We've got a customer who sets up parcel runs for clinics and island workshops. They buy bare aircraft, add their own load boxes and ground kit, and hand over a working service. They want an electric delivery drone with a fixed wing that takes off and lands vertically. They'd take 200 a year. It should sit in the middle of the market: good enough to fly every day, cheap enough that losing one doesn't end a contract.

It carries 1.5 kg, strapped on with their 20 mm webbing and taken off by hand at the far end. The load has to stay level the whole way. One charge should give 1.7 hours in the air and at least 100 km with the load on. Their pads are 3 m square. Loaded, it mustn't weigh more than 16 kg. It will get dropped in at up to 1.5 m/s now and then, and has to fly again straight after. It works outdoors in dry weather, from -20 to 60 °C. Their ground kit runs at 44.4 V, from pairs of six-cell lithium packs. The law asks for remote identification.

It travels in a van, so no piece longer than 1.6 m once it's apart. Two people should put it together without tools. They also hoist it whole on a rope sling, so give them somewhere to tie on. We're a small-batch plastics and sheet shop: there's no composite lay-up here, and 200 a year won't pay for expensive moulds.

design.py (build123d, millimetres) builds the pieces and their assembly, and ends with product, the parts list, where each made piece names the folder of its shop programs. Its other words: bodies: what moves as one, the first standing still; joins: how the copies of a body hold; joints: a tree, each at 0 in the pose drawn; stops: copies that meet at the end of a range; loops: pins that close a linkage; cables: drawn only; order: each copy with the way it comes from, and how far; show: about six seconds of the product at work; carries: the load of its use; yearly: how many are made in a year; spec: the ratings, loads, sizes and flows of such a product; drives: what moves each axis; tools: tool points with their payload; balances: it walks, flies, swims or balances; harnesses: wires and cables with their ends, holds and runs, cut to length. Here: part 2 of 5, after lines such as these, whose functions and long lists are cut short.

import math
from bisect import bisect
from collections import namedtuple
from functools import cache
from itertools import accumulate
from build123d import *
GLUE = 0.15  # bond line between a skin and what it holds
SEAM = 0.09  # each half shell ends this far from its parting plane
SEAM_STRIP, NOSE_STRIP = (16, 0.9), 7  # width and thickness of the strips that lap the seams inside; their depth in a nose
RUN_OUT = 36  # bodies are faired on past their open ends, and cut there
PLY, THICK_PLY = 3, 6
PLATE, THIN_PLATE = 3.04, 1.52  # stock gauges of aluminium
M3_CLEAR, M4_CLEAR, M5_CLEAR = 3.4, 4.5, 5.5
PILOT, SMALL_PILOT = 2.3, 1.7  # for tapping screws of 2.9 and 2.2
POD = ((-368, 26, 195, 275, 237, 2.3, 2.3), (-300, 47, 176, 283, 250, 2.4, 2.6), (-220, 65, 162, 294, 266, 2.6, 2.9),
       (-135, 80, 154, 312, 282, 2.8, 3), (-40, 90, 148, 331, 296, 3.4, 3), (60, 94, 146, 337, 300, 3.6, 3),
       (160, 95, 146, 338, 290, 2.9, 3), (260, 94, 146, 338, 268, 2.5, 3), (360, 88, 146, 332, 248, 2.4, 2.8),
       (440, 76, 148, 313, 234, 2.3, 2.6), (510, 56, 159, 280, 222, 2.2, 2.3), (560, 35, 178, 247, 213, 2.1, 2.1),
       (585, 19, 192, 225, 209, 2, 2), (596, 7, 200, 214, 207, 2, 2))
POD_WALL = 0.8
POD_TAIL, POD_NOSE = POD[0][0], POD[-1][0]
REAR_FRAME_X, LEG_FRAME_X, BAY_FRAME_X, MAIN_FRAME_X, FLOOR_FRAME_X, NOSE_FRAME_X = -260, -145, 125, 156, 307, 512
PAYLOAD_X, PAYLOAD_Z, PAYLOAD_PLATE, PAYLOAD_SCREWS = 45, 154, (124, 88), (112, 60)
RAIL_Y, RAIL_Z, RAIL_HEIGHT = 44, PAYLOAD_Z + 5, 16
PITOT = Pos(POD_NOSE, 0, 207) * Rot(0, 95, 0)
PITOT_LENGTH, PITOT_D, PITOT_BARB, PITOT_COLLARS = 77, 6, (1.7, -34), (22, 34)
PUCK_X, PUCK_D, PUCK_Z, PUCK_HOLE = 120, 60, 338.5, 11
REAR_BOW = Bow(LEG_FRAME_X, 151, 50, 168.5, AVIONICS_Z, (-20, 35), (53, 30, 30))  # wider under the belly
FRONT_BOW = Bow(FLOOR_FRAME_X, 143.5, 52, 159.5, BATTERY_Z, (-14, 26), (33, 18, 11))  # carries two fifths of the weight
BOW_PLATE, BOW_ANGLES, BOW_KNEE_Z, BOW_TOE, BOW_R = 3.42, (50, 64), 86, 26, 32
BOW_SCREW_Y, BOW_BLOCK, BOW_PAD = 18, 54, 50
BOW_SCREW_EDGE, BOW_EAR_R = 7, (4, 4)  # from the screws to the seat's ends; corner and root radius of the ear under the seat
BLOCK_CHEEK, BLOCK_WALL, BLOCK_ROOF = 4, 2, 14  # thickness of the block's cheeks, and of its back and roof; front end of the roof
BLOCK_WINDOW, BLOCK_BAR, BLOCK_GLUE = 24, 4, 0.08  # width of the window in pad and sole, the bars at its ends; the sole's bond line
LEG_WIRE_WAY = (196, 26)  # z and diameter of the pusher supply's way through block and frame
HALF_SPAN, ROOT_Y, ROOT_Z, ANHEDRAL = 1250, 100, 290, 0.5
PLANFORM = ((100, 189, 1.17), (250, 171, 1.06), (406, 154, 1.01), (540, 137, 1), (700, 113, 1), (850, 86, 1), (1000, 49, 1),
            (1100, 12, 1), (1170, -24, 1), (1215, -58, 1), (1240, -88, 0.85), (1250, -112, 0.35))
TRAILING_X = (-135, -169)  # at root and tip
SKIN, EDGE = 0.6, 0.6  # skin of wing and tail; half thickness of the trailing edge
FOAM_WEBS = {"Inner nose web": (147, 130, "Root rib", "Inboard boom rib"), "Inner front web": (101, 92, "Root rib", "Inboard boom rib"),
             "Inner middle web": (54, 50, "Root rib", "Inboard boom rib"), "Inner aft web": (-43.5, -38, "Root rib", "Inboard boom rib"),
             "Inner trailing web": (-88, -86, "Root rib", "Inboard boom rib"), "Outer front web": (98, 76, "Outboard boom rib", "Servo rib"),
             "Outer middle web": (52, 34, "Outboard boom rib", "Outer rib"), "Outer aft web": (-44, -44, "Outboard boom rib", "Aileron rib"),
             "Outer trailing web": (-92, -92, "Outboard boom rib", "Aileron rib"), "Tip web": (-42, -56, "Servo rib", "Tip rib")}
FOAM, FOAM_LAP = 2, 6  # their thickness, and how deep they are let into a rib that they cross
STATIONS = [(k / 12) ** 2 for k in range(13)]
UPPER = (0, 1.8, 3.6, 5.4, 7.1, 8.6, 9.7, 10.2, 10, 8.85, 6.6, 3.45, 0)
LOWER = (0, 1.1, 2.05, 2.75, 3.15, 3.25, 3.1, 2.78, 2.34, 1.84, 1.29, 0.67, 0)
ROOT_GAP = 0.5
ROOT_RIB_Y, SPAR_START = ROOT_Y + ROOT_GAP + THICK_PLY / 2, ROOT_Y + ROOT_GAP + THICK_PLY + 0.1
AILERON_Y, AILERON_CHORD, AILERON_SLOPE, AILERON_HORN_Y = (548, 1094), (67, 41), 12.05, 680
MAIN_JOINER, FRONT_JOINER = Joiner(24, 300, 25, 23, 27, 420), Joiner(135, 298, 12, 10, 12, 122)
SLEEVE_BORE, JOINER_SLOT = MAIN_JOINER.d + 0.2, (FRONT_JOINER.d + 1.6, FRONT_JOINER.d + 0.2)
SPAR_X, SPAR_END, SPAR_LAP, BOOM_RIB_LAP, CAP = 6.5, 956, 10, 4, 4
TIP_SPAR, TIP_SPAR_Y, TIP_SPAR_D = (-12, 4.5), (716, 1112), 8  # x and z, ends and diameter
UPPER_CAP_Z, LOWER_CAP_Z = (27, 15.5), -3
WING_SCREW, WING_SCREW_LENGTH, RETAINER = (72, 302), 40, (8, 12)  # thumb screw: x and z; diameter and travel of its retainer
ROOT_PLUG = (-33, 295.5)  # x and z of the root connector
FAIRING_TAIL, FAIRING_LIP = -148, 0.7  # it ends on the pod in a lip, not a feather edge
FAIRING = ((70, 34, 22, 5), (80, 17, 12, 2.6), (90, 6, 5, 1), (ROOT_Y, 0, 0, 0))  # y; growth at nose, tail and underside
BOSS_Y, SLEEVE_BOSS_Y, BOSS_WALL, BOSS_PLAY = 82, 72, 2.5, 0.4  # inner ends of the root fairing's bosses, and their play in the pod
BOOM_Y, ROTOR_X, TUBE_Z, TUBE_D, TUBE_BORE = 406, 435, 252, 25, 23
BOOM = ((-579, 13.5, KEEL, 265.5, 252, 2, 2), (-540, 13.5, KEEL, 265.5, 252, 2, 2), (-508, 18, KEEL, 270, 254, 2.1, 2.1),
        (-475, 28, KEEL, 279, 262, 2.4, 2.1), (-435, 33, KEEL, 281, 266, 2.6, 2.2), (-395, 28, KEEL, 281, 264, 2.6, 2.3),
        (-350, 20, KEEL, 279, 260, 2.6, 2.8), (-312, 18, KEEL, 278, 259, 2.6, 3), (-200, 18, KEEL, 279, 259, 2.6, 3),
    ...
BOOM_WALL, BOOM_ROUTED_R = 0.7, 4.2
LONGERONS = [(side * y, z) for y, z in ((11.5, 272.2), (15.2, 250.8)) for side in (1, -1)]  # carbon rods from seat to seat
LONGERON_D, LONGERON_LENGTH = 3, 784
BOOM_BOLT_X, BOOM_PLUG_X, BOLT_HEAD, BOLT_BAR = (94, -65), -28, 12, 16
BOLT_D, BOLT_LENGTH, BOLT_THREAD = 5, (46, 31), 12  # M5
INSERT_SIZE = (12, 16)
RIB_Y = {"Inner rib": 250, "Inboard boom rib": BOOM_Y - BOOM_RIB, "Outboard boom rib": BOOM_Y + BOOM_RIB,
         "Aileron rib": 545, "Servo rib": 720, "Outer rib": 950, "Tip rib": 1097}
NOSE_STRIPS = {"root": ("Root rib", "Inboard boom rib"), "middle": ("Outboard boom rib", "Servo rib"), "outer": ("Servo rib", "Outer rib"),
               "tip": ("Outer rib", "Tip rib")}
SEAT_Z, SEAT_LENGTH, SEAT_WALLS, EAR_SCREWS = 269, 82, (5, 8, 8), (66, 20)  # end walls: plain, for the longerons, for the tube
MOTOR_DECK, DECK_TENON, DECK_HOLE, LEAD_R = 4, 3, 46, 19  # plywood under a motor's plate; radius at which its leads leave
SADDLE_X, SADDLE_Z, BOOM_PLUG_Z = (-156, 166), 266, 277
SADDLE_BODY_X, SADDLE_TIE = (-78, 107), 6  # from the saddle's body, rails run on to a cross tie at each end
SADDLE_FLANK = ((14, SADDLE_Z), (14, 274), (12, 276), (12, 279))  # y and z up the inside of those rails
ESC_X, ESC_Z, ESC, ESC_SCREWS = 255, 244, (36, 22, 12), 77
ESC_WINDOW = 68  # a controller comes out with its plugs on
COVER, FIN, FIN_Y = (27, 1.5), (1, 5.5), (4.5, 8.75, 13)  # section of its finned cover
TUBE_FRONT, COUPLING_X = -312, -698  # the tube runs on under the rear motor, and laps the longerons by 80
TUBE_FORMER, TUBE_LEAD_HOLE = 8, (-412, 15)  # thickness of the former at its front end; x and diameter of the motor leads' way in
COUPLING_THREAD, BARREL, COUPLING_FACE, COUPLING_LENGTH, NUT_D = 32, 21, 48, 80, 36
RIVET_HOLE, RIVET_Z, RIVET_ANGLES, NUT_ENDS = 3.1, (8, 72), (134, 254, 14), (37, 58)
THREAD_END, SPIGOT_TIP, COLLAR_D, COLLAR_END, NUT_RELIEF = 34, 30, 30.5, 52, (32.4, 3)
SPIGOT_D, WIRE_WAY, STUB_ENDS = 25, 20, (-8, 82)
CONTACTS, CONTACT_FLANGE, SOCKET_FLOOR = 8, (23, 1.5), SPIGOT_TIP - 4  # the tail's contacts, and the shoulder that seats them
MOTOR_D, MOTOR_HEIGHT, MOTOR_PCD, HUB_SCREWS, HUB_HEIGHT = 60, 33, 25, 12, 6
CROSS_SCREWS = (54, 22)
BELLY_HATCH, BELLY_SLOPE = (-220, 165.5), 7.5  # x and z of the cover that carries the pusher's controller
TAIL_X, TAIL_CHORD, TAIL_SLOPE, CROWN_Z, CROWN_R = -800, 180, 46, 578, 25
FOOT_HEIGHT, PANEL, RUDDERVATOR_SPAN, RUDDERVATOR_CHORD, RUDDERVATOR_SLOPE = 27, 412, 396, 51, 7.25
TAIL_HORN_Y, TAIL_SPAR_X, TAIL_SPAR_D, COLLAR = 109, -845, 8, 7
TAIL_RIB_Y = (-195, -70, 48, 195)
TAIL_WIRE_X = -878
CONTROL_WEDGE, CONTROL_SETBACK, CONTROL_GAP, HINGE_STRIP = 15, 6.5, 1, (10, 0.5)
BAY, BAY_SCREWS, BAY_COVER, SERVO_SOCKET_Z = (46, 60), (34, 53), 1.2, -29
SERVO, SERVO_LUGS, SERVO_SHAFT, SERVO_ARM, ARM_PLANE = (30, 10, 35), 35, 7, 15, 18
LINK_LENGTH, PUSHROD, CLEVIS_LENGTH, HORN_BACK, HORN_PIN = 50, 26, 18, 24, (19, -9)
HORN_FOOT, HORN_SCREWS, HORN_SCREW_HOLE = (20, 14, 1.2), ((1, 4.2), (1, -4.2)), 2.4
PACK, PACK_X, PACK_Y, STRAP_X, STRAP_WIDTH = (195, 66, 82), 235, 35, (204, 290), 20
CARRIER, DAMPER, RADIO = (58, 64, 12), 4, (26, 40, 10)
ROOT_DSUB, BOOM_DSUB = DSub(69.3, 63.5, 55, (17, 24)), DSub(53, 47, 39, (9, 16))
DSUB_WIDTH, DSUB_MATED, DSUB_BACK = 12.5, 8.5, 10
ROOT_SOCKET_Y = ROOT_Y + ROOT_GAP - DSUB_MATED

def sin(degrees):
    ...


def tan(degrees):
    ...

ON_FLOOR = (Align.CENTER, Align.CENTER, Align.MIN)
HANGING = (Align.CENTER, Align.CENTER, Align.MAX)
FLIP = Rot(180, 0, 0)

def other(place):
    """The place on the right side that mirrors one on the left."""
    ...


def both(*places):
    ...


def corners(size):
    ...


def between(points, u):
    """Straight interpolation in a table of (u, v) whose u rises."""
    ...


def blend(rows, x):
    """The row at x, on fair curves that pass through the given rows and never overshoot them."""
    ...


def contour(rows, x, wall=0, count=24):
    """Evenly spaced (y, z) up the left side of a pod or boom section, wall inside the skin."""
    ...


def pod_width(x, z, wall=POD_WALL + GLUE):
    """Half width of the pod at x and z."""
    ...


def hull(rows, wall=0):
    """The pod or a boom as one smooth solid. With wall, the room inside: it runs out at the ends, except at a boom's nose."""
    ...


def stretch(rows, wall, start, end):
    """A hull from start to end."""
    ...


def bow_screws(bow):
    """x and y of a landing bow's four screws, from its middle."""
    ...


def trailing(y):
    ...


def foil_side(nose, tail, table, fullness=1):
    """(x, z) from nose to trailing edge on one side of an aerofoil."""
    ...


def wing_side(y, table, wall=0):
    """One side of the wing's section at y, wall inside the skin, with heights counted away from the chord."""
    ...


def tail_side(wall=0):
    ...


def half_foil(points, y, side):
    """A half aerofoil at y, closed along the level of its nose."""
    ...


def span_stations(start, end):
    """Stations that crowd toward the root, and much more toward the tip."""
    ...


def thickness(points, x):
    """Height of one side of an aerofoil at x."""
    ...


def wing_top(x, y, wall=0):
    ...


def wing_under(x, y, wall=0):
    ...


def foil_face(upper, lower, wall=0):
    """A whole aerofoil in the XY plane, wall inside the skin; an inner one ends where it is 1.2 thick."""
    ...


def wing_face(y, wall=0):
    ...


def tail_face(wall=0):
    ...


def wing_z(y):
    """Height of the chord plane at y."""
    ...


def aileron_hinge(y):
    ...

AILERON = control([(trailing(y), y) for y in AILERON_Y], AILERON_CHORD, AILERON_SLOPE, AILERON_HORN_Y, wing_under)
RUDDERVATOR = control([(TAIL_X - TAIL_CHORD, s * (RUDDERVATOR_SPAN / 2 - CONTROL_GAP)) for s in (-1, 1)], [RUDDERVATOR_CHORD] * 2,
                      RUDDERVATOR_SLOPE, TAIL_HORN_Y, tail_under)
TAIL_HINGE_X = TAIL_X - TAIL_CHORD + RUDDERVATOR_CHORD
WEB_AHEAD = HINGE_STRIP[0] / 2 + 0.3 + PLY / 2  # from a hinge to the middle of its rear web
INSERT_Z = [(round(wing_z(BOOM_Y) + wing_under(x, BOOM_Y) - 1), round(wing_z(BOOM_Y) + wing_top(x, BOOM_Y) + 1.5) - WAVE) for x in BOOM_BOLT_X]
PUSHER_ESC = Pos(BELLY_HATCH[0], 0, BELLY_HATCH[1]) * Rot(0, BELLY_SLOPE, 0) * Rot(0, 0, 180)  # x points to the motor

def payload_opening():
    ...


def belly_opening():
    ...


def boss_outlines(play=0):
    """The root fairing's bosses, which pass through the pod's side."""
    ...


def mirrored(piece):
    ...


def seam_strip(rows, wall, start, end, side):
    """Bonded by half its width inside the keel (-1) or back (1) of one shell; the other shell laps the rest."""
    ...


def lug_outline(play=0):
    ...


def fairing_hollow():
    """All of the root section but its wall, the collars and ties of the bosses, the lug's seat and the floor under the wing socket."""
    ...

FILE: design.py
def fairing_sides(y):
    """Upper and lower side of the root fairing's section at y."""
    (nose, fullness), (ahead, behind, below) = PLANFORM[0][1:], blend(FAIRING, y)
    ends = (nose + ahead, TRAILING_X[0] - behind)
    keep = fullness * (nose - TRAILING_X[0]) / (ends[0] - ends[1])
    return foil_side(*ends, UPPER, keep), [(x, z + below * min(4 * math.sqrt(u), 1)) for u, (x, z) in zip(STATIONS, foil_side(*ends, LOWER, keep))]


def fairing_edge():
    """Seen from above, the line at which the fairing ends bluntly on the pod's shoulder."""
    line = []
    for k in range(len(STATIONS)):
        y = BOSS_Y
        for _ in range(3):
            x, z = fairing_sides(y)[0][k]
            y = pod_width(x, ROOT_Z + z - FAIRING_LIP, -GLUE)
        line.append((x, y))
    line[0] = (line[0][0] + 5, line[0][1] + 2 * GLUE)
    with BuildSketch() as inside:
        with BuildLine():
            Spline(*line)
            Polyline(line[0], (line[0][0], 0), (line[-1][0], 0), line[-1])
        make_face()
    return inside.sketch


@cache
def make_left_root_fairing():
    """Blends the wing into the pod and carries sleeves, wing socket and thumb screw."""
    sections = [Pos(0, y, ROOT_Z) * (Plane.XZ * foil_face(*fairing_sides(y))) for y, *_ in FAIRING]
    with BuildPart() as fairing:
        loft(sections)
        add(hull(POD, -GLUE), mode=Mode.SUBTRACT)
        split(bisect_by=Plane.YZ.offset(FAIRING_TAIL))
        extrude(fairing_edge(), 400, dir=(0, 0, 1), mode=Mode.SUBTRACT)
        extrude(Plane.XZ * fairing_hollow(), 120, dir=(0, 1, 0), mode=Mode.SUBTRACT)
        extrude(Plane.XZ.offset(-BOSS_Y) * boss_outlines(), BOSS_Y - ROOT_Y + 2)
        with BuildSketch(Plane.XZ.offset(-BOSS_Y)):
            for joiner in (MAIN_JOINER, FRONT_JOINER):
                with Locations(joiner[:2]):
                    Circle(joiner.sleeve / 2 + BOSS_WALL)
            with Locations(WING_SCREW):
                Circle(5)
        extrude(amount=BOSS_Y - SLEEVE_BOSS_Y)
        with BuildSketch(Plane.XZ):
            for joiner in (MAIN_JOINER, FRONT_JOINER):
                with Locations(joiner[:2]):
                    Circle(joiner.sleeve / 2 + 0.1)
            with Locations(WING_SCREW):
                Circle(M4_CLEAR / 2)
            with Locations(ROOT_PLUG):
                add(dsub_cutout(ROOT_DSUB))
        extrude(amount=-120, mode=Mode.SUBTRACT)
        with BuildSketch(Plane.XZ.offset(-ROOT_Y)):
            with Locations(WING_SCREW):
                Circle(RETAINER[0] / 2 + 0.5)
        extrude(amount=RETAINER[1], mode=Mode.SUBTRACT)
        with BuildSketch(Plane.XZ.offset(-ROOT_SOCKET_Y)):
            with Locations(ROOT_PLUG):
                SlotOverall(ROOT_DSUB.flange + 1.5, DSUB_WIDTH + 1)
        extrude(amount=-20, mode=Mode.SUBTRACT)
        extrude(Plane.XZ.offset(PLATE + 0.1 - ROOT_Y) * Pos(MAIN_JOINER[:2]) * lug_outline(0.2), -10, mode=Mode.SUBTRACT)
    return fairing.part


def make_right_root_fairing():
    return mirrored(make_left_root_fairing())


def make_payload_frame():
    """Flange of the belly opening."""
    reach = PAYLOAD_PLATE[0] / 2 + 15
    with BuildPart() as frame:
        add(stretch(POD, POD_WALL + GLUE, PAYLOAD_X - reach, PAYLOAD_X + reach))
        split(bisect_by=Plane.XY.offset(RAIL_Z - 1), keep=Keep.BOTTOM)
        extrude(frame.faces().sort_by(Axis.Z)[-1], 1 - SEAM)
        extrude(Plane.XZ * payload_opening(), 100, both=True, mode=Mode.SUBTRACT)
        with BuildSketch(Plane((PAYLOAD_X, 0, PAYLOAD_Z))):
            RectangleRounded(PAYLOAD_PLATE[0] - 22, PAYLOAD_PLATE[1] - 6, 6)
            with Locations(*corners(PAYLOAD_SCREWS)):
                Circle(2)
        extrude(amount=20, both=True, mode=Mode.SUBTRACT)
    return frame.part


def make_bay_rail():
    """Carries the payload's flange, from the leg frame to the bay frame."""
    rear, front, top = LEG_FRAME_X + PLY / 2 + 0.05, BAY_FRAME_X - PLY / 2 - 0.05, RAIL_Z + RAIL_HEIGHT
    with BuildPart() as rail:
        with BuildSketch(Plane.XZ):
            Polygon((rear, RAIL_Z + 8), (PAYLOAD_X - PAYLOAD_PLATE[0] / 2 - 15, RAIL_Z), (front, RAIL_Z), (front, top), (rear, top), align=None)
        extrude(amount=PLY / 2, both=True)
    return rail.part


def make_payload_plate():
    """Closes the bay. The load is strapped on it or under it, through slots that also let cooling air in."""
    with BuildPart() as plate:
        with BuildSketch():
            RectangleRounded(*PAYLOAD_PLATE, 6)
            with Locations(*corners(PAYLOAD_SCREWS)):
                Circle(M3_CLEAR / 2, mode=Mode.SUBTRACT)
            with GridLocations(52, 68, 2, 2):
                SlotOverall(STRAP_WIDTH + 4, 4, mode=Mode.SUBTRACT)
        extrude(amount=THIN_PLATE)
    return plate.part


def bow_line(bow):
    """Corners of a landing bow's middle line, from its top to the left toe."""
    top, sole = bow.top - BOW_PLATE / 2, BOW_PLATE / 2
    knee = bow.flat + (top - BOW_KNEE_Z) / tan(BOW_ANGLES[0])
    heel = knee + (BOW_KNEE_Z - sole) / tan(BOW_ANGLES[1])
    return [(bow.flat, top), (knee, BOW_KNEE_Z), (heel, sole), (heel + BOW_TOE, sole)]


def bow_stretches(bow):
    """The straights and bends of a bow's middle line from its middle to the left toe, each with the widths at its ends."""
    line, (top, knee, toe) = bow_line(bow), bow.widths
    with BuildLine(Plane.YZ) as path:
        FilletPolyline((0, line[0][1]), *line, radius=BOW_R + BOW_PLATE / 2)
    edges = [edge if (edge % 0).Y > 0 else edge.reversed() for edge in path.line.edges().sort_by(Axis.Y)]
    widths = (top, top, top, knee, knee, toe, toe, toe)
    return list(zip(edges, widths, widths[1:]))


def bow_ear(bow):
    """The ear ahead of a bow's flat top, which sets its front screws apart from its rear ones."""
    edge, (corner, root) = bow.widths[0] / 2, BOW_EAR_R
    with BuildSketch() as ear:
        Rectangle(edge, BOW_PAD + 2 * root + 2, align=(Align.MIN, Align.CENTER))
        Rectangle(bow.seat[1], BOW_PAD, align=(Align.MIN, Align.CENTER))
        fillet(ear.vertices().group_by(Axis.X)[1].sort_by(Axis.Y)[1:3], root)
        fillet(ear.vertices().group_by(Axis.X)[-1], corner)
    return ear.sketch


def landing_bow(bow):
    stretches = bow_stretches(bow)
    with BuildPart() as part:
        for edge, *widths in stretches:
            ends = [Face.make_rect(width, BOW_PLATE, Plane(edge @ t, (1, 0, 0), edge % t)) for t, width in enumerate(widths)]
            if edge.geom_type == GeomType.LINE:
                loft(ends, ruled=True)
            else:
                sweep(ends[0], edge)
        fillet(part.edges().filter_by(Axis.Z).group_by(Axis.Y)[-1], 4)
        mirror(about=Plane.XZ)
        extrude(Pos(0, 0, bow.top) * bow_ear(bow), BOW_PLATE, dir=(0, 0, -1))
        with Locations(*[(x, y, bow.top) for x, y in bow_screws(bow)]):
            Hole(M4_CLEAR / 2)
    return part.part


def make_rear_landing_bow():
    return landing_bow(REAR_BOW)


def make_front_landing_bow():
    return landing_bow(FRONT_BOW)


def block_brace(bow):
    """Two cheeks on a backing block, with a back bonded to the frame and a roof bonded to the tray: they take the drag on the feet."""
    back, roof = PLY / 2 + 0.1, bow.tray - PLY - 0.1
    with BuildPart() as brace:
        with BuildSketch(Plane.XZ):
            with Locations((bow.x, 0)):
                Polygon((back, bow.block), (bow.seat[1], bow.block), (BLOCK_ROOF, roof - 2 * BLOCK_WALL), (BLOCK_ROOF, roof), (back, roof),
                        align=None)
        extrude(amount=BOW_BLOCK / 2, both=True)
        with BuildSketch(Plane.YZ.offset(bow.x + back + BLOCK_WALL)):
            with Locations((0, roof - BLOCK_WALL)):
                RectangleRounded(BOW_BLOCK - 2 * BLOCK_CHEEK, 100, 3, align=(Align.CENTER, Align.MAX))
        extrude(amount=bow.seat[1], mode=Mode.SUBTRACT)
        if bow is REAR_BOW:
            with Locations(Pos(bow.x, 0, LEG_WIRE_WAY[0]) * Rot(0, 90, 0)):
                Cylinder(LEG_WIRE_WAY[1] / 2, 20, mode=Mode.SUBTRACT)
    return brace.part


def bow_block(bow, inside):
    """The pad under the belly, or the backing block over it: the bow's screws clamp the skin between them."""
    aft, fore = bow.seat
    with BuildPart() as block:
        with BuildSketch(Plane((bow.x, 0, bow.top))) as sole:
            with Locations(((aft + fore) / 2, 0)):
                Rectangle(fore - aft, BOW_BLOCK if inside else BOW_PAD)
                fillet(sole.vertices().group_by(Axis.X)[0] if inside else sole.vertices(), BOW_EAR_R[0])
                RectangleRounded(fore - aft - 2 * BLOCK_BAR, BLOCK_WINDOW, 4, mode=Mode.SUBTRACT)
            with Locations(*bow_screws(bow)):
                Circle(2.5, mode=Mode.SUBTRACT)
        extrude(amount=bow.block - bow.top)
        if inside:
            add(block_brace(bow))
        add(hull(POD, POD_WALL + BLOCK_GLUE if inside else -GLUE), mode=Mode.INTERSECT if inside else Mode.SUBTRACT)
    return block.part


def make_rear_bow_pad():
    return bow_block(REAR_BOW, False)


def make_front_bow_pad():
    return bow_block(FRONT_BOW, False)


def make_rear_bow_block():
    return bow_block(REAR_BOW, True)


def make_front_bow_block():
    return bow_block(FRONT_BOW, True)


def make_pitot_sleeve():
    with BuildPart() as sleeve:
        add(PITOT.inverse() * stretch(POD, POD_WALL + GLUE, POD_NOSE - 12, POD_NOSE - 1))
        with Locations((0, 0, -4)):
            Cone(4.6, 3.9, 24, align=ON_FLOOR)
        split(bisect_by=Plane.XY.offset(-9))
        extrude(sleeve.faces().sort_by(Axis.Z)[0], 1)
        Cylinder(PITOT_D / 2 + 0.1, 60, mode=Mode.SUBTRACT)
    return sleeve.part


def foam_pad(length, width, thick, radius, hole=0):
    with BuildPart() as pad:
        with BuildSketch():
            RectangleRounded(length, width, radius)
            if hole:
                Circle(hole / 2, mode=Mode.SUBTRACT)
        extrude(amount=thick)
    return pad.part


def make_puck_pad():
    return foam_pad(36, 30, 1, 8, PUCK_HOLE)


def make_autopilot_damper():
    return foam_pad(50, 56, DAMPER, 6, 30)


def make_cross_mount():
    with BuildPart() as mount:
        with BuildSketch() as cross:
            Circle(19)
            for x, y in corners(CROSS_SCREWS)[:2]:
                SlotCenterPoint((0, 0), (x, y), 9)
            fillet(cross.vertices().filter_by(lambda v: abs(math.hypot(v.X, v.Y) - 19) < 0.1 and abs(v.Y) > 1), 2)
            Circle(7, mode=Mode.SUBTRACT)
            with PolarLocations(MOTOR_PCD / 2, 4, 45):
                Circle(M3_CLEAR / 2, mode=Mode.SUBTRACT)
            with Locations(*corners(CROSS_SCREWS)):
                Circle(M4_CLEAR / 2, mode=Mode.SUBTRACT)
        extrude(amount=PLATE)
    return mount.part


# ======================================================================================================================
# Wing, in the frame WING; ribs stand upright
# ======================================================================================================================
def bay_outline(surface):
    with BuildSketch() as outline:
        with Locations(Pos(surface.bay.position.X, surface.bay.position.Y) * Rot(0, 0, surface.bay.orientation.Z)):
            RectangleRounded(BAY[0] + 1, BAY[1] + 1, 4.5)
    return outline.sketch


def wing_openings(side):
    """What is routed out of the upper (1) or the lower (-1) skin."""
    y0, y1 = AILERON_Y[0] - CONTROL_GAP, AILERON_Y[1] + CONTROL_GAP
    ahead = CONTROL_GAP / 2 if side > 0 else 3
    with BuildSketch() as openings:
        Polygon((-200, y0), (aileron_hinge(y0) + ahead, y0), (aileron_hinge(y1) + ahead, y1), (-200, y1), align=None)
        fillet(openings.vertices(), 1.7)
        with Locations(*[(x, BOOM_Y - 0.2 * (side > 0)) for x in BOOM_BOLT_X]):
            RectangleRounded(INSERT_SIZE[0] + 1.6, INSERT_SIZE[1] + 1.6, 1.7)
        if side < 0:
            add(bay_outline(AILERON))
            with Locations((BOOM_PLUG_X, BOOM_Y)):
                SlotOverall(BOOM_DSUB.flange + 2, DSUB_WIDTH + 2)
    return openings.sketch


def wing_room(side, wall=SKIN):
    """The upper (1) or lower (-1) half of the wing, wall inside its skin. It runs on past the root."""
    table = UPPER if side > 0 else LOWER
    body = Solid.make_loft([half_foil(wing_side(y, table, wall), y, side) for y in span_stations(ROOT_Y - 3 * RUN_OUT, HALF_SPAN - wall)])
    return body.split(Plane.ZX.offset(ROOT_Y + ROOT_GAP - 10 * bool(wall)))


def wing_skin(side):
    with BuildPart() as skin:
        add(wing_room(side, 0))
        split(bisect_by=Plane.XY.offset(side * SEAM), keep=Keep.TOP if side > 0 else Keep.BOTTOM)
        add(wing_room(side), mode=Mode.SUBTRACT)
        extrude(wing_openings(side), 60, both=True, mode=Mode.SUBTRACT)
    return skin.part


@cache
def make_left_wing_upper_skin():
    return wing_skin(1)


@cache
def make_left_wing_lower_skin():
    return wing_skin(-1)


def make_right_wing_upper_skin():
    return mirrored(make_left_wing_upper_skin())


def make_right_wing_lower_skin():
    return mirrored(make_left_wing_lower_skin())


def dsub_cutout(shell, hole=PILOT):
    with BuildSketch() as cutout:
        RectangleRounded(shell.body + 0.6, 11.2, 3)
        with GridLocations(shell.holes, 0, 2, 1):
            Circle(hole / 2)
    return cutout.sketch


def make_root_rib():
    y = ROOT_Y + ROOT_GAP + THICK_PLY
    with BuildPart() as rib:
        with BuildSketch(Plane.XZ):
            add(wing_face(y, SKIN + GLUE))
            with Locations((0, -wing_z(ROOT_RIB_Y))):
                with Locations(MAIN_JOINER[:2]):
                    Circle(MAIN_JOINER.sleeve / 2 + 0.1, mode=Mode.SUBTRACT)
                with Locations(FRONT_JOINER[:2]):
                    SlotOverall(*JOINER_SLOT, mode=Mode.SUBTRACT)
                with Locations(WING_SCREW):
                    Circle(M5_CLEAR / 2, mode=Mode.SUBTRACT)
                for x, z, length, height in ((103, 302, 34, 24), (165, 296, 24, 18)):
                    with Locations((x, z)):
                        SlotOverall(length, height, mode=Mode.SUBTRACT)
                with Locations(ROOT_PLUG):
                    add(dsub_cutout(ROOT_DSUB, M3_CLEAR), mode=Mode.SUBTRACT)
        extrude(amount=THICK_PLY / 2, both=True)
    return rib.part


def upper_cap_z(y):
    return between([(SPAR_START, UPPER_CAP_Z[0]), (SPAR_END, UPPER_CAP_Z[1])], y)


def rib_faces(name):
    """y of a rib's inner and outer face."""
    y, thick = RIB_Y.get(name, ROOT_RIB_Y), THICK_PLY if "boom" in name or name == "Root rib" else PLY
    return y - thick / 2, y + thick / 2


def between_ribs(inner, outer):
    return rib_faces(inner)[1] + 0.5, rib_faces(outer)[0] - 0.5

def spar_lap(name):
    """The height at which a rib is halved with the spar."""
    return BOOM_RIB_LAP if "boom" in name else SPAR_LAP


def foam_line(name):
    """(y, x) at the ends of a foam web. The one between the root plug and the boom socket ends clear of their wires."""
    x0, x1, *ribs = FOAM_WEBS[name]
    y0, y1 = between_ribs(*ribs)
    clear = DSUB_BACK * (name == "Inner aft web")
    return (y0 + 2 * clear, x0), (y1 - 4 * clear, x1)


def nose_line(name):
    """(y, x) at the ends of a nose strip's rear edge."""
    return [(y, blend(PLANFORM, y)[0] - SKIN - NOSE_STRIP) for y in between_ribs(*NOSE_STRIPS[name])]


def foam_place(name):
    (y0, x0), (y1, x1) = foam_line(name)
    return Plane((x0, y0, 0), (x1 - x0, y1 - y0, 0)).location


def nose_place(name):
    (y0, x0), (y1, x1) = nose_line(name)
    return Plane((x0, y0, 0), (x1 - x0, y1 - y0, 0), (y1 - y0, x0 - x1, 0)).location


def wing_rib(name, windows):
    """A rib, cross-halved on the spar. windows: x, length and height of its wire ways and lightening holes."""
    y, (inner, outer) = RIB_Y[name], rib_faces(name)
    cap_x = SPAR_X - PLY / 2 - CAP / 2
    with BuildPart() as rib:
        with BuildSketch(Plane.XZ):
            add(wing_face(outer, SKIN + GLUE))
            if AILERON_Y[0] < y < AILERON_Y[1]:
                with Locations((aileron_hinge(y) + WEB_AHEAD + PLY / 2 + 0.2, 0)):
                    Rectangle(200, 100, align=(Align.MAX, Align.CENTER), mode=Mode.SUBTRACT)
            if y < SPAR_END:
                with Locations((SPAR_X, spar_lap(name) + 0.1)):
                    Rectangle(PLY + 0.2, 40, align=(Align.CENTER, Align.MAX), mode=Mode.SUBTRACT)
                with Locations((cap_x, LOWER_CAP_Z + CAP / 2 + 0.15)):
                    Rectangle(CAP + 0.4, 20, align=(Align.CENTER, Align.MAX), mode=Mode.SUBTRACT)
                with Locations((cap_x, upper_cap_z(y))):
                    Rectangle(CAP + 0.4, CAP + 0.4, mode=Mode.SUBTRACT)
            if y < MAIN_JOINER.reach:
                with Locations((MAIN_JOINER.x, MAIN_JOINER.z - wing_z(y))):
                    Circle(MAIN_JOINER.sleeve / 2 + 0.1, mode=Mode.SUBTRACT)
            for x in (between(line, y) for line in map(foam_line, FOAM_WEBS) if line[0][0] < y < line[1][0]):
                with Locations((x, wing_top(x, y) - FOAM_LAP - 0.2)):
                    Rectangle(FOAM + 0.5, 10, align=(Align.CENTER, Align.MIN), mode=Mode.SUBTRACT)
            for x in (between(line, outer) for line in map(nose_line, NOSE_STRIPS) if line[0][0] < y < line[1][0]):
                with Locations((x - 0.2, 0)):
                    Rectangle(20, 40, align=(Align.MIN, Align.CENTER), mode=Mode.SUBTRACT)
            if y > TIP_SPAR_Y[0]:
                with Locations(TIP_SPAR):
                    Circle(TIP_SPAR_D / 2 + 0.1, mode=Mode.SUBTRACT)
            for x, length, height in windows:
                with Locations((x, (wing_top(x, y) + wing_under(x, y)) / 2)):
                    SlotOverall(length, height, mode=Mode.SUBTRACT)
        extrude(amount=(outer - inner) / 2, both=True)
    return rib.part


def make_inner_rib():
    return wing_rib("Inner rib", ((-63, 32, 14), (-20, 32, 20), (74, 36, 26), (117, 32, 22)))


def make_inboard_boom_rib():
    """With its twin it hands the boom's pitching moment to the skins, and to the sleeve, which is a torque tube to the root rib."""
    return wing_rib("Inboard boom rib", ((BOOM_PLUG_X, 39, 13), (69, 28, 18), (116, 24, 16)))


def make_outboard_boom_rib():
    return wing_rib("Outboard boom rib", ((BOOM_PLUG_X, 12, 10), (69, 28, 18), (116, 24, 16)))


def make_aileron_rib():
    return wing_rib("Aileron rib", ((-23, 32, 16), (28, 28, 20), (68, 30, 18)))


def make_servo_rib():
    return wing_rib("Servo rib", ((-62, 28, 12), (25, 24, 17), (60, 26, 17)))


def make_outer_rib():
    return wing_rib("Outer rib", ((-73, 34, 9), (-34, 20, 12)))


def make_tip_rib():
    return wing_rib("Tip rib", ((-56, 64, 10),))


def make_spar_web():
    """Drawn with the span along its x."""
    ys = [SPAR_START + (SPAR_END - SPAR_START) * k / 12 for k in range(13)]
    top, bottom = ([(y, min((skin(x, y, SKIN + GLUE) for x in (SPAR_X - PLY / 2, SPAR_X + PLY / 2)), key=abs)) for y in ys] for skin in (wing_top, wing_under))
    with BuildPart() as web:
        with BuildSketch(Plane.XZ):
            with BuildLine():
                Spline(*top)
                Spline(*bottom)
                Line(top[0], bottom[0])
                Line(top[-1], bottom[-1])
            make_face()
            for name, y in list(RIB_Y.items())[:-1]:
                with Locations((y - 0.15, spar_lap(name))):
                    Rectangle(2 * (y - rib_faces(name)[0]) + 0.4, 40, align=(Align.CENTER, Align.MIN), mode=Mode.SUBTRACT)
            for y in (*range(136, 230, 42), *range(280, 370, 42), *range(578, 700, 36), *range(750, 930, 34)):
                low, high = between(bottom, y), between(top, y)
                with Locations((y, (low + high) / 2)):
                    Circle(round(0.27 * (high - low)), mode=Mode.SUBTRACT)
        extrude(amount=PLY / 2, both=True)
    return web.part


def foam_web(name):
    """Drawn with its length along x; it drops over the ribs that it crosses."""
    (y0, x0), (y1, x1) = foam_line(name)
    length = math.hypot(x1 - x0, y1 - y0)
    top, bottom = ([(length * k / 8, min((skin(x0 + (x1 - x0) * k / 8 + dx, y0 + (y1 - y0) * k / 8, SKIN + 0.1) for dx in (-FOAM / 2, FOAM / 2)), key=abs))
                    for k in range(9)] for skin in (wing_top, wing_under))
    with BuildPart() as web:
        with BuildSketch(Plane.XZ):
            with BuildLine():
                Spline(*top)
                Spline(*bottom)
                Line(top[0], bottom[0])
                Line(top[-1], bottom[-1])
            make_face()
            for y in (y for y in RIB_Y.values() if y0 < y < y1):
                with Locations((length * (y - y0) / (y1 - y0), wing_top(between(foam_line(name), y), y) - FOAM_LAP)):
                    Rectangle(PLY + 1, 50, align=(Align.CENTER, Align.MAX), mode=Mode.SUBTRACT)
        extrude(amount=FOAM / 2, both=True)
    return web.part


def make_inner_nose_web():
    return foam_web("Inner nose web")


def make_inner_front_web():
    return foam_web("Inner front web")


def make_inner_middle_web():
    return foam_web("Inner middle web")


def make_inner_aft_web():
    return foam_web("Inner aft web")


def make_inner_trailing_web():
    return foam_web("Inner trailing web")


def make_outer_front_web():
    return foam_web("Outer front web")


def make_outer_middle_web():
    return foam_web("Outer middle web")


def make_outer_aft_web():
    return foam_web("Outer aft web")


def make_outer_trailing_web():
    return foam_web("Outer trailing web")


def make_tip_web():
    return foam_web("Tip web")


@cache
def nose_strip(name):
    """Bonded in the lower skin's nose, it guides the upper skin and laps their seam. z points ahead from its rear edges."""
    line, sections = nose_line(name), []
    for y in (line[0][0] + (line[1][0] - line[0][0]) * k / 7 for k in range(8)):
        with BuildSketch(Plane.XZ.offset(-y)) as section:
            add(wing_face(y, SKIN + 2 * GLUE))
            add(wing_face(y, SKIN + 2 * GLUE + SEAM_STRIP[1]), mode=Mode.SUBTRACT)
            split(bisect_by=Plane.YZ.offset(between(line, y)))
            box = section.sketch_local.bounding_box()
            with Locations(box.center()):
                Rectangle(30, box.size.Y - 0.6, mode=Mode.INTERSECT)  # blunts the edges
        sections.append(nose_place(name).inverse() * section.sketch)
    with BuildPart() as strip:
        loft(sections, ruled=True)
    return strip.part


def make_left_root_nose_strip():
    return nose_strip("root")


def make_right_root_nose_strip():
    return mirrored(nose_strip("root"))


def make_left_middle_nose_strip():
    return nose_strip("middle")


def make_right_middle_nose_strip():
    return mirrored(nose_strip("middle"))


def make_left_outer_nose_strip():
    return nose_strip("outer")


def make_right_outer_nose_strip():
    return mirrored(nose_strip("outer"))


def make_left_tip_nose_strip():
    return nose_strip("tip")


def make_right_tip_nose_strip():
    return mirrored(nose_strip("tip"))


def rear_web(ends):
    """The strip that closes a panel ahead of its hinge. ends: place along it, lower and upper edge."""
    (u0, low0, high0), (u1, low1, high1) = ends
    with BuildPart() as web:
        with BuildSketch(Plane.XZ):
            Polygon((u0, low0), (u1, low1), (u1, high1), (u0, high0), align=None)
        extrude(amount=PLY / 2, both=True)
    return web.part


WEB_ENDS = [Vector(aileron_hinge(y) + WEB_AHEAD, y) for y in (RIB_Y["Aileron rib"] + PLY / 2 + 0.2, RIB_Y["Tip rib"] - PLY / 2 - 0.3)]


def make_wing_rear_web():
    return rear_web([((p - WEB_ENDS[0]).length, *(skin(p.X - PLY / 2, p.Y, SKIN + 0.05) for skin in (wing_under, wing_top))) for p in WEB_ENDS])


def boom_insert(low, high):
    """Solid post between the boom ribs, which takes the bolt's clamping load off the skins."""
    with BuildPart() as post:
        Box(*INSERT_SIZE, high - low, align=ON_FLOOR)
        Hole(M5_CLEAR / 2)
    return post.part


def make_front_boom_insert():
    return boom_insert(*INSERT_Z[0])


def make_rear_boom_insert():
    return boom_insert(*INSERT_Z[1])


def make_post_seal(x):
    """Sealant between a boom insert and the wing's upper skin; between the boom ribs it runs under the skin."""
    slope = Rot(0, math.degrees(math.atan2(wing_top(x - 6, BOOM_Y) - wing_top(x + 6, BOOM_Y), 12)), 0)
    length, width = INSERT_SIZE
    with BuildPart() as seal:
        with BuildSketch():
            RectangleRounded(length + 1.5, width + 1.4, 1.7)
        extrude(amount=3, both=True)
        with Locations(slope):
            Box(30, 30, SKIN - GLUE, align=HANGING, mode=Mode.INTERSECT)
            Box(length + 1.2, width - 2, 2 * SKIN, align=HANGING)
        with Locations(slope * Pos(0, 0, -SKIN - 2 * GLUE)):
            Box(length + 4, width - 2, SKIN, align=HANGING)
        Box(length, width, 10, mode=Mode.SUBTRACT)
    return seal.part


def boom_bolt(length):
    with BuildPart() as bolt:
        with BuildSketch():
            Rectangle(BOLT_HEAD, BOLT_HEAD)
            Circle(BOLT_BAR / 2, mode=Mode.INTERSECT)
        extrude(amount=BOLT_HEAD)
        Cylinder(BOLT_D / 2, length, align=HANGING)
        chamfer(bolt.edges().sort_by(Axis.Z)[0], 0.6)
        with Locations(Pos(0, 0, BOLT_HEAD / 2) * Rot(90, 0, 0)):
            Hole(BOLT_D / 2)
    return bolt.part


def make_front_boom_bolt():
    return boom_bolt(BOLT_LENGTH[0])


def make_rear_boom_bolt():
    return boom_bolt(BOLT_LENGTH[1])


def make_socket_holder():
    with BuildPart() as holder:
        with BuildSketch():
            Rectangle(BOOM_DSUB.flange + 2, INSERT_SIZE[1])
            add(dsub_cutout(BOOM_DSUB), mode=Mode.SUBTRACT)
        extrude(amount=6)
    return holder.part


# ======================================================================================================================
# Control surfaces, with the upper face at z = 0, and their servo bays
# ======================================================================================================================
def control_skin(surface):
    (y0, tail0, hinge0), (y1, tail1, hinge1) = surface.ends
    with BuildPart() as skin:
        with BuildSketch(Plane.XZ):
            Polygon((tail0, y0), (hinge0 - CONTROL_GAP / 2, y0), (hinge1 - CONTROL_GAP / 2, y1), (tail1, y1), align=None)
        extrude(amount=SKIN / 2, both=True)
    return skin.part


def control_wedge(surface, wall=0, above=0):
    """The wedge under a control surface's skin, wall inside its faces; above lets it run on past the skin."""
    sections, top = [], above - SKIN - SEAM
    for y, tail, hinge in surface.ends:
        tail, nose = tail + wall / sin(CONTROL_WEDGE), hinge - CONTROL_SETBACK - wall
        depth = (nose - tail) / (1 / tan(CONTROL_WEDGE) + tan(10))
        with BuildSketch(Plane.XZ.offset(-y)) as section:
            Polygon((tail - (top + SKIN) / tan(CONTROL_WEDGE), top), (nose - depth * tan(10), -SKIN - depth), (nose + (top + SKIN) * tan(10), top), align=None)
            fillet(section.vertices().sort_by(Axis.Y)[0], 2 - wall)
        sections.append(section.sketch)
    half = surface.ends[1][0] - wall - 0.4
    with BuildPart() as wedge:
        loft(sections, ruled=True)
        with BuildSketch(Plane.YZ):
            Polygon(*[(s * (half + z * tan(5)), z) for s, z in ((1, 4), (-1, 4), (-1, -25), (1, -25))], align=None)
        extrude(amount=100, both=True, mode=Mode.INTERSECT)
    return wedge.part


def horn_holes(surface):
    """Places of the horn's screws in the shell. A ruddervator's serves on both sides: the spare pair vents it."""
    holes = [surface.place.inverse() * surface.horn * Pos(at) * FLIP for at in HORN_SCREWS]
    return both(*holes) if surface is RUDDERVATOR else holes


def control_shell(surface):
    with BuildPart() as shell:
        add(control_wedge(surface))
        add(control_wedge(surface, SKIN, 1), mode=Mode.SUBTRACT)
        with Locations(*horn_holes(surface)):
            Cylinder(HORN_SCREW_HOLE / 2, 4, mode=Mode.SUBTRACT)
    return shell.part


def make_aileron_skin():
    return control_skin(AILERON)


@cache
def make_left_aileron_shell():
    return control_shell(AILERON)


def make_right_aileron_shell():
    return mirrored(make_left_aileron_shell())


def make_ruddervator_skin():
    return control_skin(RUDDERVATOR)


def make_ruddervator_shell():
    return control_shell(RUDDERVATOR)


def hinge_strip(surface):
    """Aramid strip under both skins: the hinge, and the seal of its gap."""
    with BuildPart() as strip:
        Box(HINGE_STRIP[0], 2 * surface.ends[1][0] - 10, HINGE_STRIP[1])
    return strip.part


def make_aileron_hinge():
    return hinge_strip(AILERON)


def make_ruddervator_hinge():
    return hinge_strip(RUDDERVATOR)


def make_control_horn():
    with BuildPart() as horn:
        with BuildSketch(Plane.XY.offset(-2 * SEAM)):
            RectangleRounded(*HORN_FOOT[:2], 3)
            with Locations(*HORN_SCREWS):
                Circle(HORN_SCREW_HOLE / 2, mode=Mode.SUBTRACT)
        extrude(amount=-HORN_FOOT[2])
        with BuildSketch(Plane.XZ):
            x, z = HORN_PIN
            Polygon((-9, -1), (4, z - 1), (x - 1, z - 2.8), (x + 1.3, z + 2.7), (9, -1), align=None)
            with Locations(HORN_PIN):
                Circle(3.1)
                Circle(1.1, mode=Mode.SUBTRACT)
        extrude(amount=1.1, both=True)
    return horn.part


def horn_rib(surface):
    """Fills the surface from shell to skin over the horn's foot, and takes the horn's screws."""
    skin = Plane(surface.horn.inverse() * surface.place).offset(-SKIN - GLUE)
    x, floor = HORN_FOOT[0] / 2, SKIN + 0.1
    roof = [(u, (skin.origin - (u, 0, 0)).dot(skin.z_dir) / skin.z_dir.Z) for u in (x, -x)]
    with BuildPart() as rib:
        with BuildSketch(Plane.XZ):
            Polygon((-x, floor), (x, floor), *roof, align=None)
        extrude(amount=HORN_FOOT[1] / 2, both=True)
        with Locations(*HORN_SCREWS):
            Hole(SMALL_PILOT / 2)
    return rib.part


def make_aileron_horn_rib():
    return horn_rib(AILERON)


def make_ruddervator_horn_rib():
    return horn_rib(RUDDERVATOR)


def make_servo_frame():
    """Bonded inside the skin; its four bosses take M2 inserts."""
    with BuildPart() as frame:
        with BuildSketch():
            RectangleRounded(BAY[0] + 8, BAY[1] + 10, 4)
            RectangleRounded(BAY[0] - 4, BAY[1] - 14, 2, mode=Mode.SUBTRACT)
        extrude(amount=2)
        with Locations(*corners(BAY_SCREWS)):
            Cylinder(3.3, 4.6, align=ON_FLOOR)
            Hole(1.5)
    return frame.part


def make_servo_cover():
    """Lies flush in the skin and carries the servo. Its x runs along the servo's shaft, so that it serves on both sides."""
    with BuildPart() as cover:
        with BuildSketch():
            RectangleRounded(BAY[1], BAY[0], 4)
            with Locations(*corners(BAY_SCREWS[::-1])):
                Circle(1.2, mode=Mode.SUBTRACT)
            with Locations((ARM_PLANE, 0)):
                SlotOverall(36, 4, rotation=90, mode=Mode.SUBTRACT)
        extrude(amount=-BAY_COVER)
        posts = [(ARM_PLANE - 5 - SERVO[2] / 2, s * SERVO_LUGS / 2) for s in (1, -1)]
        with BuildSketch():
            with Locations(*posts):
                RectangleRounded(9, 4.6, 1)
        extrude(amount=SERVO[1] / 2 - 0.6)
        with Locations(*posts):
            Hole(SMALL_PILOT / 2)
    return cover.part


# ======================================================================================================================
# Booms, about y = 0
# ======================================================================================================================
def boom_openings():
    """Motor recesses, controller hatches and the wing's bed, seen from the side."""
    bed = [(x, wing_z(BOOM_Y) - z - 0.7) for x, z in wing_side(BOOM_Y, LOWER)[2:]]
    nose, tail = (blend(PLANFORM, BOOM_Y)[0] + 2.4, wing_z(BOOM_Y)), bed[-1]
    with BuildSketch() as openings:
        with BuildLine():
            Spline(nose, (nose[0] - 2.4, nose[1] - 4.2), *bed)
            Polyline(tail, (tail[0] - 12, tail[1] + 0.5), (tail[0] - 12, 310), (nose[0], 310), nose)
        make_face()
        with Locations((ROTOR_X, SEAT_Z), (-ROTOR_X, SEAT_Z)):
            RectangleRounded(SEAT_LENGTH, 30, BOOM_ROUTED_R, align=(Align.CENTER, Align.MIN))
        with Locations((ESC_X, ESC_Z), (-ESC_X, ESC_Z)):
            RectangleRounded(ESC_SCREWS + 18, 20, BOOM_ROUTED_R, align=(Align.CENTER, Align.MAX))
    return openings.sketch


@cache
def make_boom_port_shell():
    with BuildPart() as shell:
        add(hull(BOOM))
        add(hull(BOOM, BOOM_WALL), mode=Mode.SUBTRACT)
        split(bisect_by=Plane.ZX.offset(SEAM))
        extrude(Plane.XZ * boom_openings(), 50, both=True, mode=Mode.SUBTRACT)
    return shell.part


def make_boom_starboard_shell():
    return mirrored(make_boom_port_shell())


def boom_core(start, end):
    """What fills the boom from start to end, less its openings."""
    with BuildPart() as core:
        add(stretch(BOOM, BOOM_WALL + GLUE, start, end))
        extrude(Plane.XZ * boom_openings(), 50, both=True, mode=Mode.SUBTRACT)
    return core.part


def longeron_holes():
    """Teardrop holes for the upper longerons; the lower ones are laid into grooves from the side."""
    radius = LONGERON_D / 2 + 0.1
    with BuildSketch(Plane.YZ) as holes:
        with Locations(*LONGERONS[:2]):
            Circle(radius)
            Rectangle(radius, radius, rotation=45, align=Align.MIN)
        with Locations(*[(y + math.copysign(10, y), z) for y, z in LONGERONS[2:]]):
            SlotCenterToCenter(20, 2 * radius)
    return holes.sketch


def tube_bed():
    """The boom tube's way through a wall, open to the keel on which the tube is bonded."""
    with BuildSketch(Plane.YZ) as bed:
        with Locations((0, TUBE_Z)):
            Circle(TUBE_SEAT / 2)
        with Locations((0, TUBE_Z - 8)):
            Rectangle(60, 20, align=(Align.CENTER, Align.MAX))
    return bed.sketch


def motor_seat(x, behind, ahead):
    """Bonded between the shells under a motor; its end walls close the recess, and are grooved for the deck."""
    with BuildPart() as seat:
        add(boom_core(x - SEAT_LENGTH / 2 - behind, x + SEAT_LENGTH / 2 + ahead))
        extrude(longeron_holes(), LONGERON_LENGTH / 2 + 0.3, both=True, mode=Mode.SUBTRACT)
        with Locations((x, 0, SEAT_Z + 0.1)):
            Box(SEAT_LENGTH + 2 * DECK_TENON, 100, MOTOR_DECK + 0.2, align=HANGING, mode=Mode.SUBTRACT)
            Box(SEAT_LENGTH - 2, 100, 20, align=ON_FLOOR, mode=Mode.SUBTRACT)
            Box(SEAT_LENGTH - 2, 36, 50, mode=Mode.SUBTRACT)
            Cylinder(DECK_HOLE / 2 + 3, 30, mode=Mode.SUBTRACT)
        with Locations((x, 0, SEAT_Z - MOTOR_DECK - 2.5)):
            Box(SEAT_LENGTH - 2, 100, 50, align=HANGING, mode=Mode.SUBTRACT)
        if x < TUBE_FRONT:
            extrude(tube_bed(), 2 * ROTOR_X, both=True, mode=Mode.SUBTRACT)
            with Locations((x, 0, SEAT_Z)):
                Box(SEAT_LENGTH + 2 * DECK_TENON, 9, 10, align=HANGING, mode=Mode.SUBTRACT)
            with Locations((x, 0, LONGERONS[2][1] - LONGERON_D / 2)):
                Box(100, 100, 30, align=(Align.MIN, Align.CENTER, Align.MAX), mode=Mode.SUBTRACT)
        else:
            with Locations(Pos(x, 0, TUBE_Z) * Rot(0, 90, 0)):
                Cylinder(9.5, 200, mode=Mode.SUBTRACT)
    return seat.part


def make_front_motor_seat():
    return motor_seat(ROTOR_X, SEAT_WALLS[1], SEAT_WALLS[0])


def make_rear_motor_seat():
    return motor_seat(-ROTOR_X, SEAT_WALLS[2], SEAT_WALLS[1])


def motor_deck(x):
    """Keeps the motor's heat off the plastics. Its tenons lie under the seat's walls, and the plate's screws pull on blind nuts below it."""
    reach = SEAT_LENGTH / 2 + DECK_TENON - 0.2
    edge = [(u, between([p[::-1] for p in contour(BOOM, x + u, BOOM_WALL + GLUE, 96)], SEAT_Z)) for u in (reach * k / 5 for k in range(-5, 6))]
    with BuildPart() as deck:
        with BuildSketch():
            with BuildLine():
                Spline(*edge)
                Line(edge[0], (-reach, 0))
                Line(edge[-1], (reach, 0))
                mirror(about=Plane.XZ)
            make_face()
            Circle(DECK_HOLE / 2, mode=Mode.SUBTRACT)
            with Locations(*corners(EAR_SCREWS)):
                Circle(M4_CLEAR / 2, mode=Mode.SUBTRACT)
        extrude(amount=MOTOR_DECK, dir=(0, 0, -1))
    return deck.part


def make_front_motor_deck():
    return motor_deck(ROTOR_X)


def make_rear_motor_deck():
    return motor_deck(-ROTOR_X)


def make_tube_former():
    """Ties the boom tube's front end to the longerons and the shells."""
    with BuildPart() as former:
        add(boom_core(TUBE_FRONT - TUBE_FORMER, TUBE_FRONT))
        split(bisect_by=Plane.XY.offset(LONGERONS[2][1] + LONGERON_D / 2 + 0.15))
        for holes in (longeron_holes(), tube_bed()):
            extrude(holes, ROTOR_X, both=True, mode=Mode.SUBTRACT)
    return former.part


def make_boom_keel_strip():
    return seam_strip(BOOM, BOOM_WALL, 1, ESC_X - 53, -1)


def make_boom_nose_strip():
    return seam_strip(BOOM, BOOM_WALL, ESC_X + 53, ROTOR_X - SEAT_LENGTH / 2 - SEAT_WALLS[1] - 1, -1)


def make_boom_front_strip():
    return seam_strip(BOOM, BOOM_WALL, blend(PLANFORM, BOOM_Y)[0] + 22, ROTOR_X - SEAT_LENGTH / 2 - SEAT_WALLS[1] - 1, 1)


def make_boom_rear_strip():
    return seam_strip(BOOM, BOOM_WALL, TUBE_FRONT + 1, trailing(BOOM_Y) - 14, 1)


def make_boom_saddle():
    """Takes the two boom bolts and carries the boom's plug. Its rails and ties brace the shells' open edges and the upper longerons."""
    with BuildPart() as saddle:
        add(boom_core(*SADDLE_X))
        split(bisect_by=Plane.XY.offset(SADDLE_Z))
        for start, end in ((SADDLE_X[0] + SADDLE_TIE, SADDLE_BODY_X[0]), (SADDLE_BODY_X[1], SADDLE_X[1] - SADDLE_TIE)):
            with BuildSketch(Plane.YZ.offset(start)):
                Polygon(*SADDLE_FLANK, *[(-y, z) for y, z in SADDLE_FLANK[::-1]], align=None)
                with Locations((0, SADDLE_FLANK[-1][1])):
                    Rectangle(40, 20, align=(Align.CENTER, Align.MIN))
            extrude(amount=end - start, mode=Mode.SUBTRACT)
        for x, (low, _) in zip(BOOM_BOLT_X, INSERT_Z):
            with Locations((x, 0, low)):
                Cylinder(5.5, 4, align=HANGING)
                Box(INSERT_SIZE[0] + 0.6, INSERT_SIZE[1] + 0.6, 10, align=ON_FLOOR, mode=Mode.SUBTRACT)
                Hole(3)
        with BuildSketch(Plane((BOOM_PLUG_X, 0, BOOM_PLUG_Z))):
            SlotOverall(BOOM_DSUB.flange + 2, DSUB_WIDTH + 8)
        extrude(amount=20, mode=Mode.SUBTRACT)
        with BuildSketch(Plane((BOOM_PLUG_X, 0, BOOM_PLUG_Z))):
            add(dsub_cutout(BOOM_DSUB))
            with Locations((72, 0)):
                Rectangle(84, 28)
        extrude(amount=20, both=True, mode=Mode.SUBTRACT)
        extrude(longeron_holes(), LONGERON_LENGTH / 2, both=True, mode=Mode.SUBTRACT)
    return saddle.part


def hatch_frame(core):
    """Flange of a controller's hatch, cut from what fills the hull there."""
    with BuildPart() as frame:
        add(core)
        split(bisect_by=Plane.XY.offset(4), keep=Keep.BOTTOM)
        extrude(frame.faces().sort_by(Axis.Z)[-1], 1)
        with BuildSketch():
            RectangleRounded(ESC_WINDOW, ESC[1] + 0.6, 2)
            with GridLocations(ESC_SCREWS, 0, 2, 1):
                Circle(2)
        extrude(amount=10, both=True, mode=Mode.SUBTRACT)
    return frame.part


def make_controller_frame():
    return hatch_frame(Pos(-ESC_X, 0, -ESC_Z) * boom_core(ESC_X - 52, ESC_X + 52))


def make_belly_frame():
    core = stretch(POD, POD_WALL + GLUE, BELLY_HATCH[0] - 54, BELLY_HATCH[0] + 54) - extrude(Plane.XZ * belly_opening(), 100, both=True)
    return hatch_frame(PUSHER_ESC.inverse() * core)


def cover_section():
    """(y, z) round a controller's cover."""
    (width, base), (thick, height) = COVER, FIN
    fins = [(y + dy, z) for y in sorted([*FIN_Y, *(-y for y in FIN_Y)], reverse=True)
            for dy, z in ((thick / 2, base), (thick / 2, base + height), (-thick / 2, base + height), (-thick / 2, base))]
    return [(-width / 2, 0), (width / 2, 0), *fins[1:-1]]


def make_controller_cover():
    """Carries a speed controller and is its heat sink: its fins lie along the airstream."""
    with BuildPart() as cover:
        with BuildSketch(Plane.YZ):
            Polygon(*cover_section(), align=None)
        extrude(amount=(ESC_SCREWS + 9) / 2, both=True)
        with GridLocations(ESC_SCREWS, 0, 2, 1):
            Hole(M3_CLEAR / 2)
    return cover.part


def make_motor_plate():
    with BuildPart() as plate:
        with BuildSketch():
            Circle(MOTOR_D / 2)
            RectangleRounded(EAR_SCREWS[0] + 7.4, EAR_SCREWS[1] + 8, 3.7)
            Circle(5, mode=Mode.SUBTRACT)
            with PolarLocations(MOTOR_PCD / 2, 4, 45):
                Circle(M3_CLEAR / 2, mode=Mode.SUBTRACT)
            with Locations(*corners(EAR_SCREWS)):
                Circle(M3_CLEAR / 2, mode=Mode.SUBTRACT)
            with PolarLocations(LEAD_R, 4):
                SlotOverall(17, 9, rotation=90, mode=Mode.SUBTRACT)  # for the leads and for air
        extrude(amount=PLATE)
    return plate.part


def make_hub_clamp():
    with BuildPart() as clamp:
        with BuildSketch():
            Circle(10.5)
            Circle(2.1, mode=Mode.SUBTRACT)
            with GridLocations(HUB_SCREWS, 0, 2, 1):
                Circle(M3_CLEAR / 2, mode=Mode.SUBTRACT)
        extrude(amount=THIN_PLATE)
    return clamp.part


def turned(profile):
    """A body of revolution about z, from (diameter, z)."""
    with BuildPart() as part:
        with BuildSketch(Plane.XZ):
            Polygon(*[(d / 2, z) for d, z in profile], align=None)
        revolve(axis=Axis.Z)
    return part.part


# Tail coupling, (diameter, z) with z pointing aft: outside first, then the bore. Each half has a stub inside its tube
TUBE_SEAT, STUB_D = TUBE_D + 0.2, TUBE_BORE - 0.2
SOCKET_OUTSIDE = [(STUB_D - 1, STUB_ENDS[0]), (STUB_D, STUB_ENDS[0] + 0.5), (STUB_D, BARREL), (COUPLING_THREAD - 1, BARREL), (COUPLING_THREAD, BARREL + 0.5),
                  (COUPLING_THREAD, COUPLING_FACE - 0.8), (COUPLING_THREAD - 1.6, COUPLING_FACE)]
SOCKET_BORE = [(SPIGOT_D + 1, COUPLING_FACE), (SPIGOT_D, COUPLING_FACE - 0.5), (SPIGOT_D, SOCKET_FLOOR), (WIRE_WAY, SOCKET_FLOOR), (WIRE_WAY, STUB_ENDS[0])]
SPIGOT_OUTSIDE = [(SPIGOT_D - 1.1, SPIGOT_TIP), (SPIGOT_D - 0.1, SPIGOT_TIP + 0.5), (SPIGOT_D - 0.1, COUPLING_FACE), (COLLAR_D, COUPLING_FACE),
                  (COLLAR_D, COLLAR_END - 0.5), (COLLAR_D - 0.7, COLLAR_END), (STUB_D, COLLAR_END),
                  (STUB_D, STUB_ENDS[1] - 0.5), (STUB_D - 1, STUB_ENDS[1])]
SPIGOT_BORE = [(WIRE_WAY, STUB_ENDS[1]), (WIRE_WAY, SPIGOT_TIP)]
NUT_OUTSIDE = [(NUT_D - 1.2, NUT_ENDS[0]), (NUT_D, NUT_ENDS[0] + 0.6), (NUT_D, NUT_ENDS[1] - 0.6), (NUT_D - 1.2, NUT_ENDS[1])]
NUT_BORE = [(TUBE_D + 0.4, NUT_ENDS[1]), (TUBE_D + 0.4, COLLAR_END), (NUT_RELIEF[0], COLLAR_END), (NUT_RELIEF[0], COLLAR_END - NUT_RELIEF[1]),
            (COUPLING_THREAD, COLLAR_END - NUT_RELIEF[1]), (COUPLING_THREAD, NUT_ENDS[0])]  # M32 x 1
COUPLING = Pos(COUPLING_X, BOOM_Y, TUBE_Z) * Rot(0, -90, 0) * Rot(0, 0, 90 - RIVET_ANGLES[0])
BOOM_ENDS = [Pos(0, y) * other(COUPLING) for y in (2 * BOOM_Y, 0)]  # both booms are alike


def rivet_places(z):
    return [Rot(0, 0, angle - RIVET_ANGLES[0]) * Pos(TUBE_D / 2, 0, z) * Rot(0, 90, 0) for angle in RIVET_ANGLES]


def riveted(profile, z):
    with BuildPart() as part:
        add(turned(profile))
        with Locations(*rivet_places(z)):
            Cylinder(RIVET_HOLE / 2, 10, mode=Mode.SUBTRACT)
    return part.part


def make_coupling_socket():
    return riveted(SOCKET_OUTSIDE + SOCKET_BORE, RIVET_Z[0])


def make_coupling_spigot():
    return riveted(SPIGOT_OUTSIDE + SPIGOT_BORE, RIVET_Z[1])


def make_coupling_nut():
    return turned(NUT_OUTSIDE + NUT_BORE)

# ======================================================================================================================
# Tail, with its panels in the frame TAIL
# ======================================================================================================================
def tail_openings(side):
    """What is routed out of the outer (1) or the inner (-1) skin."""
    with BuildSketch() as openings:
        with Locations((TAIL_HINGE_X + (CONTROL_GAP / 2 if side > 0 else 3), 0)):
            RectangleRounded(80, RUDDERVATOR_SPAN, 1.7, align=(Align.MAX, Align.CENTER))
        if side < 0:
            add(bay_outline(RUDDERVATOR))
    return openings.sketch


def tail_room(side):
    return extrude(Face(half_foil(tail_side(SKIN), 0, side)), PANEL / 2 + 5, both=True).solid()


def tail_skin(side):
    room = tail_room(side)
    with BuildPart() as skin:
        extrude(Face(half_foil(tail_side(), 0, side)), PANEL / 2, both=True)
        split(bisect_by=Plane.XY.offset(side * SEAM), keep=Keep.TOP if side > 0 else Keep.BOTTOM)
        add(room, mode=Mode.SUBTRACT)
        extrude(tail_openings(side), 30, both=True, mode=Mode.SUBTRACT)
    return skin.part


def make_tail_outer_skin():
    return tail_skin(1)


@cache
def make_left_tail_inner_skin():
    return tail_skin(-1)


def make_right_tail_inner_skin():
    return mirrored(make_left_tail_inner_skin())


def make_tail_rib():
    with BuildPart() as rib:
        with BuildSketch(Plane.XZ):
            add(tail_face(SKIN + GLUE))
            with Locations((TAIL_HINGE_X + WEB_AHEAD + PLY / 2 + 0.05, 0)):
                Rectangle(100, 50, align=(Align.MAX, Align.CENTER), mode=Mode.SUBTRACT)
            with Locations((TAIL_SPAR_X, 0)):
                Circle(TAIL_SPAR_D / 2 + 0.1, mode=Mode.SUBTRACT)
            with Locations((TAIL_WIRE_X, 0)):
                SlotOverall(42, 11, mode=Mode.SUBTRACT)
            with Locations((TAIL_X - 24, 0)):
                SlotOverall(20, 9, mode=Mode.SUBTRACT)
        extrude(amount=PLY / 2, both=True)
    return rib.part


def make_tail_rear_web():
    half = thickness(tail_side(SKIN + 0.1), TAIL_HINGE_X + WEB_AHEAD - PLY / 2)
    return rear_web([(s * RUDDERVATOR_SPAN / 2, -half, half) for s in (-1, 1)])


def make_tail_nose_strip():
    """Laps the seam of the skins between two ribs."""
    with BuildPart() as strip:
        with BuildSketch(Plane.XZ):
            add(tail_face(SKIN + GLUE))
            add(tail_face(SKIN + GLUE + SEAM_STRIP[1]), mode=Mode.SUBTRACT)
        extrude(amount=(TAIL_RIB_Y[2] - TAIL_RIB_Y[1]) / 2 - PLY, both=True)
        split(bisect_by=Plane.YZ.offset(TAIL_X - SKIN - NOSE_STRIP))
    return strip.part
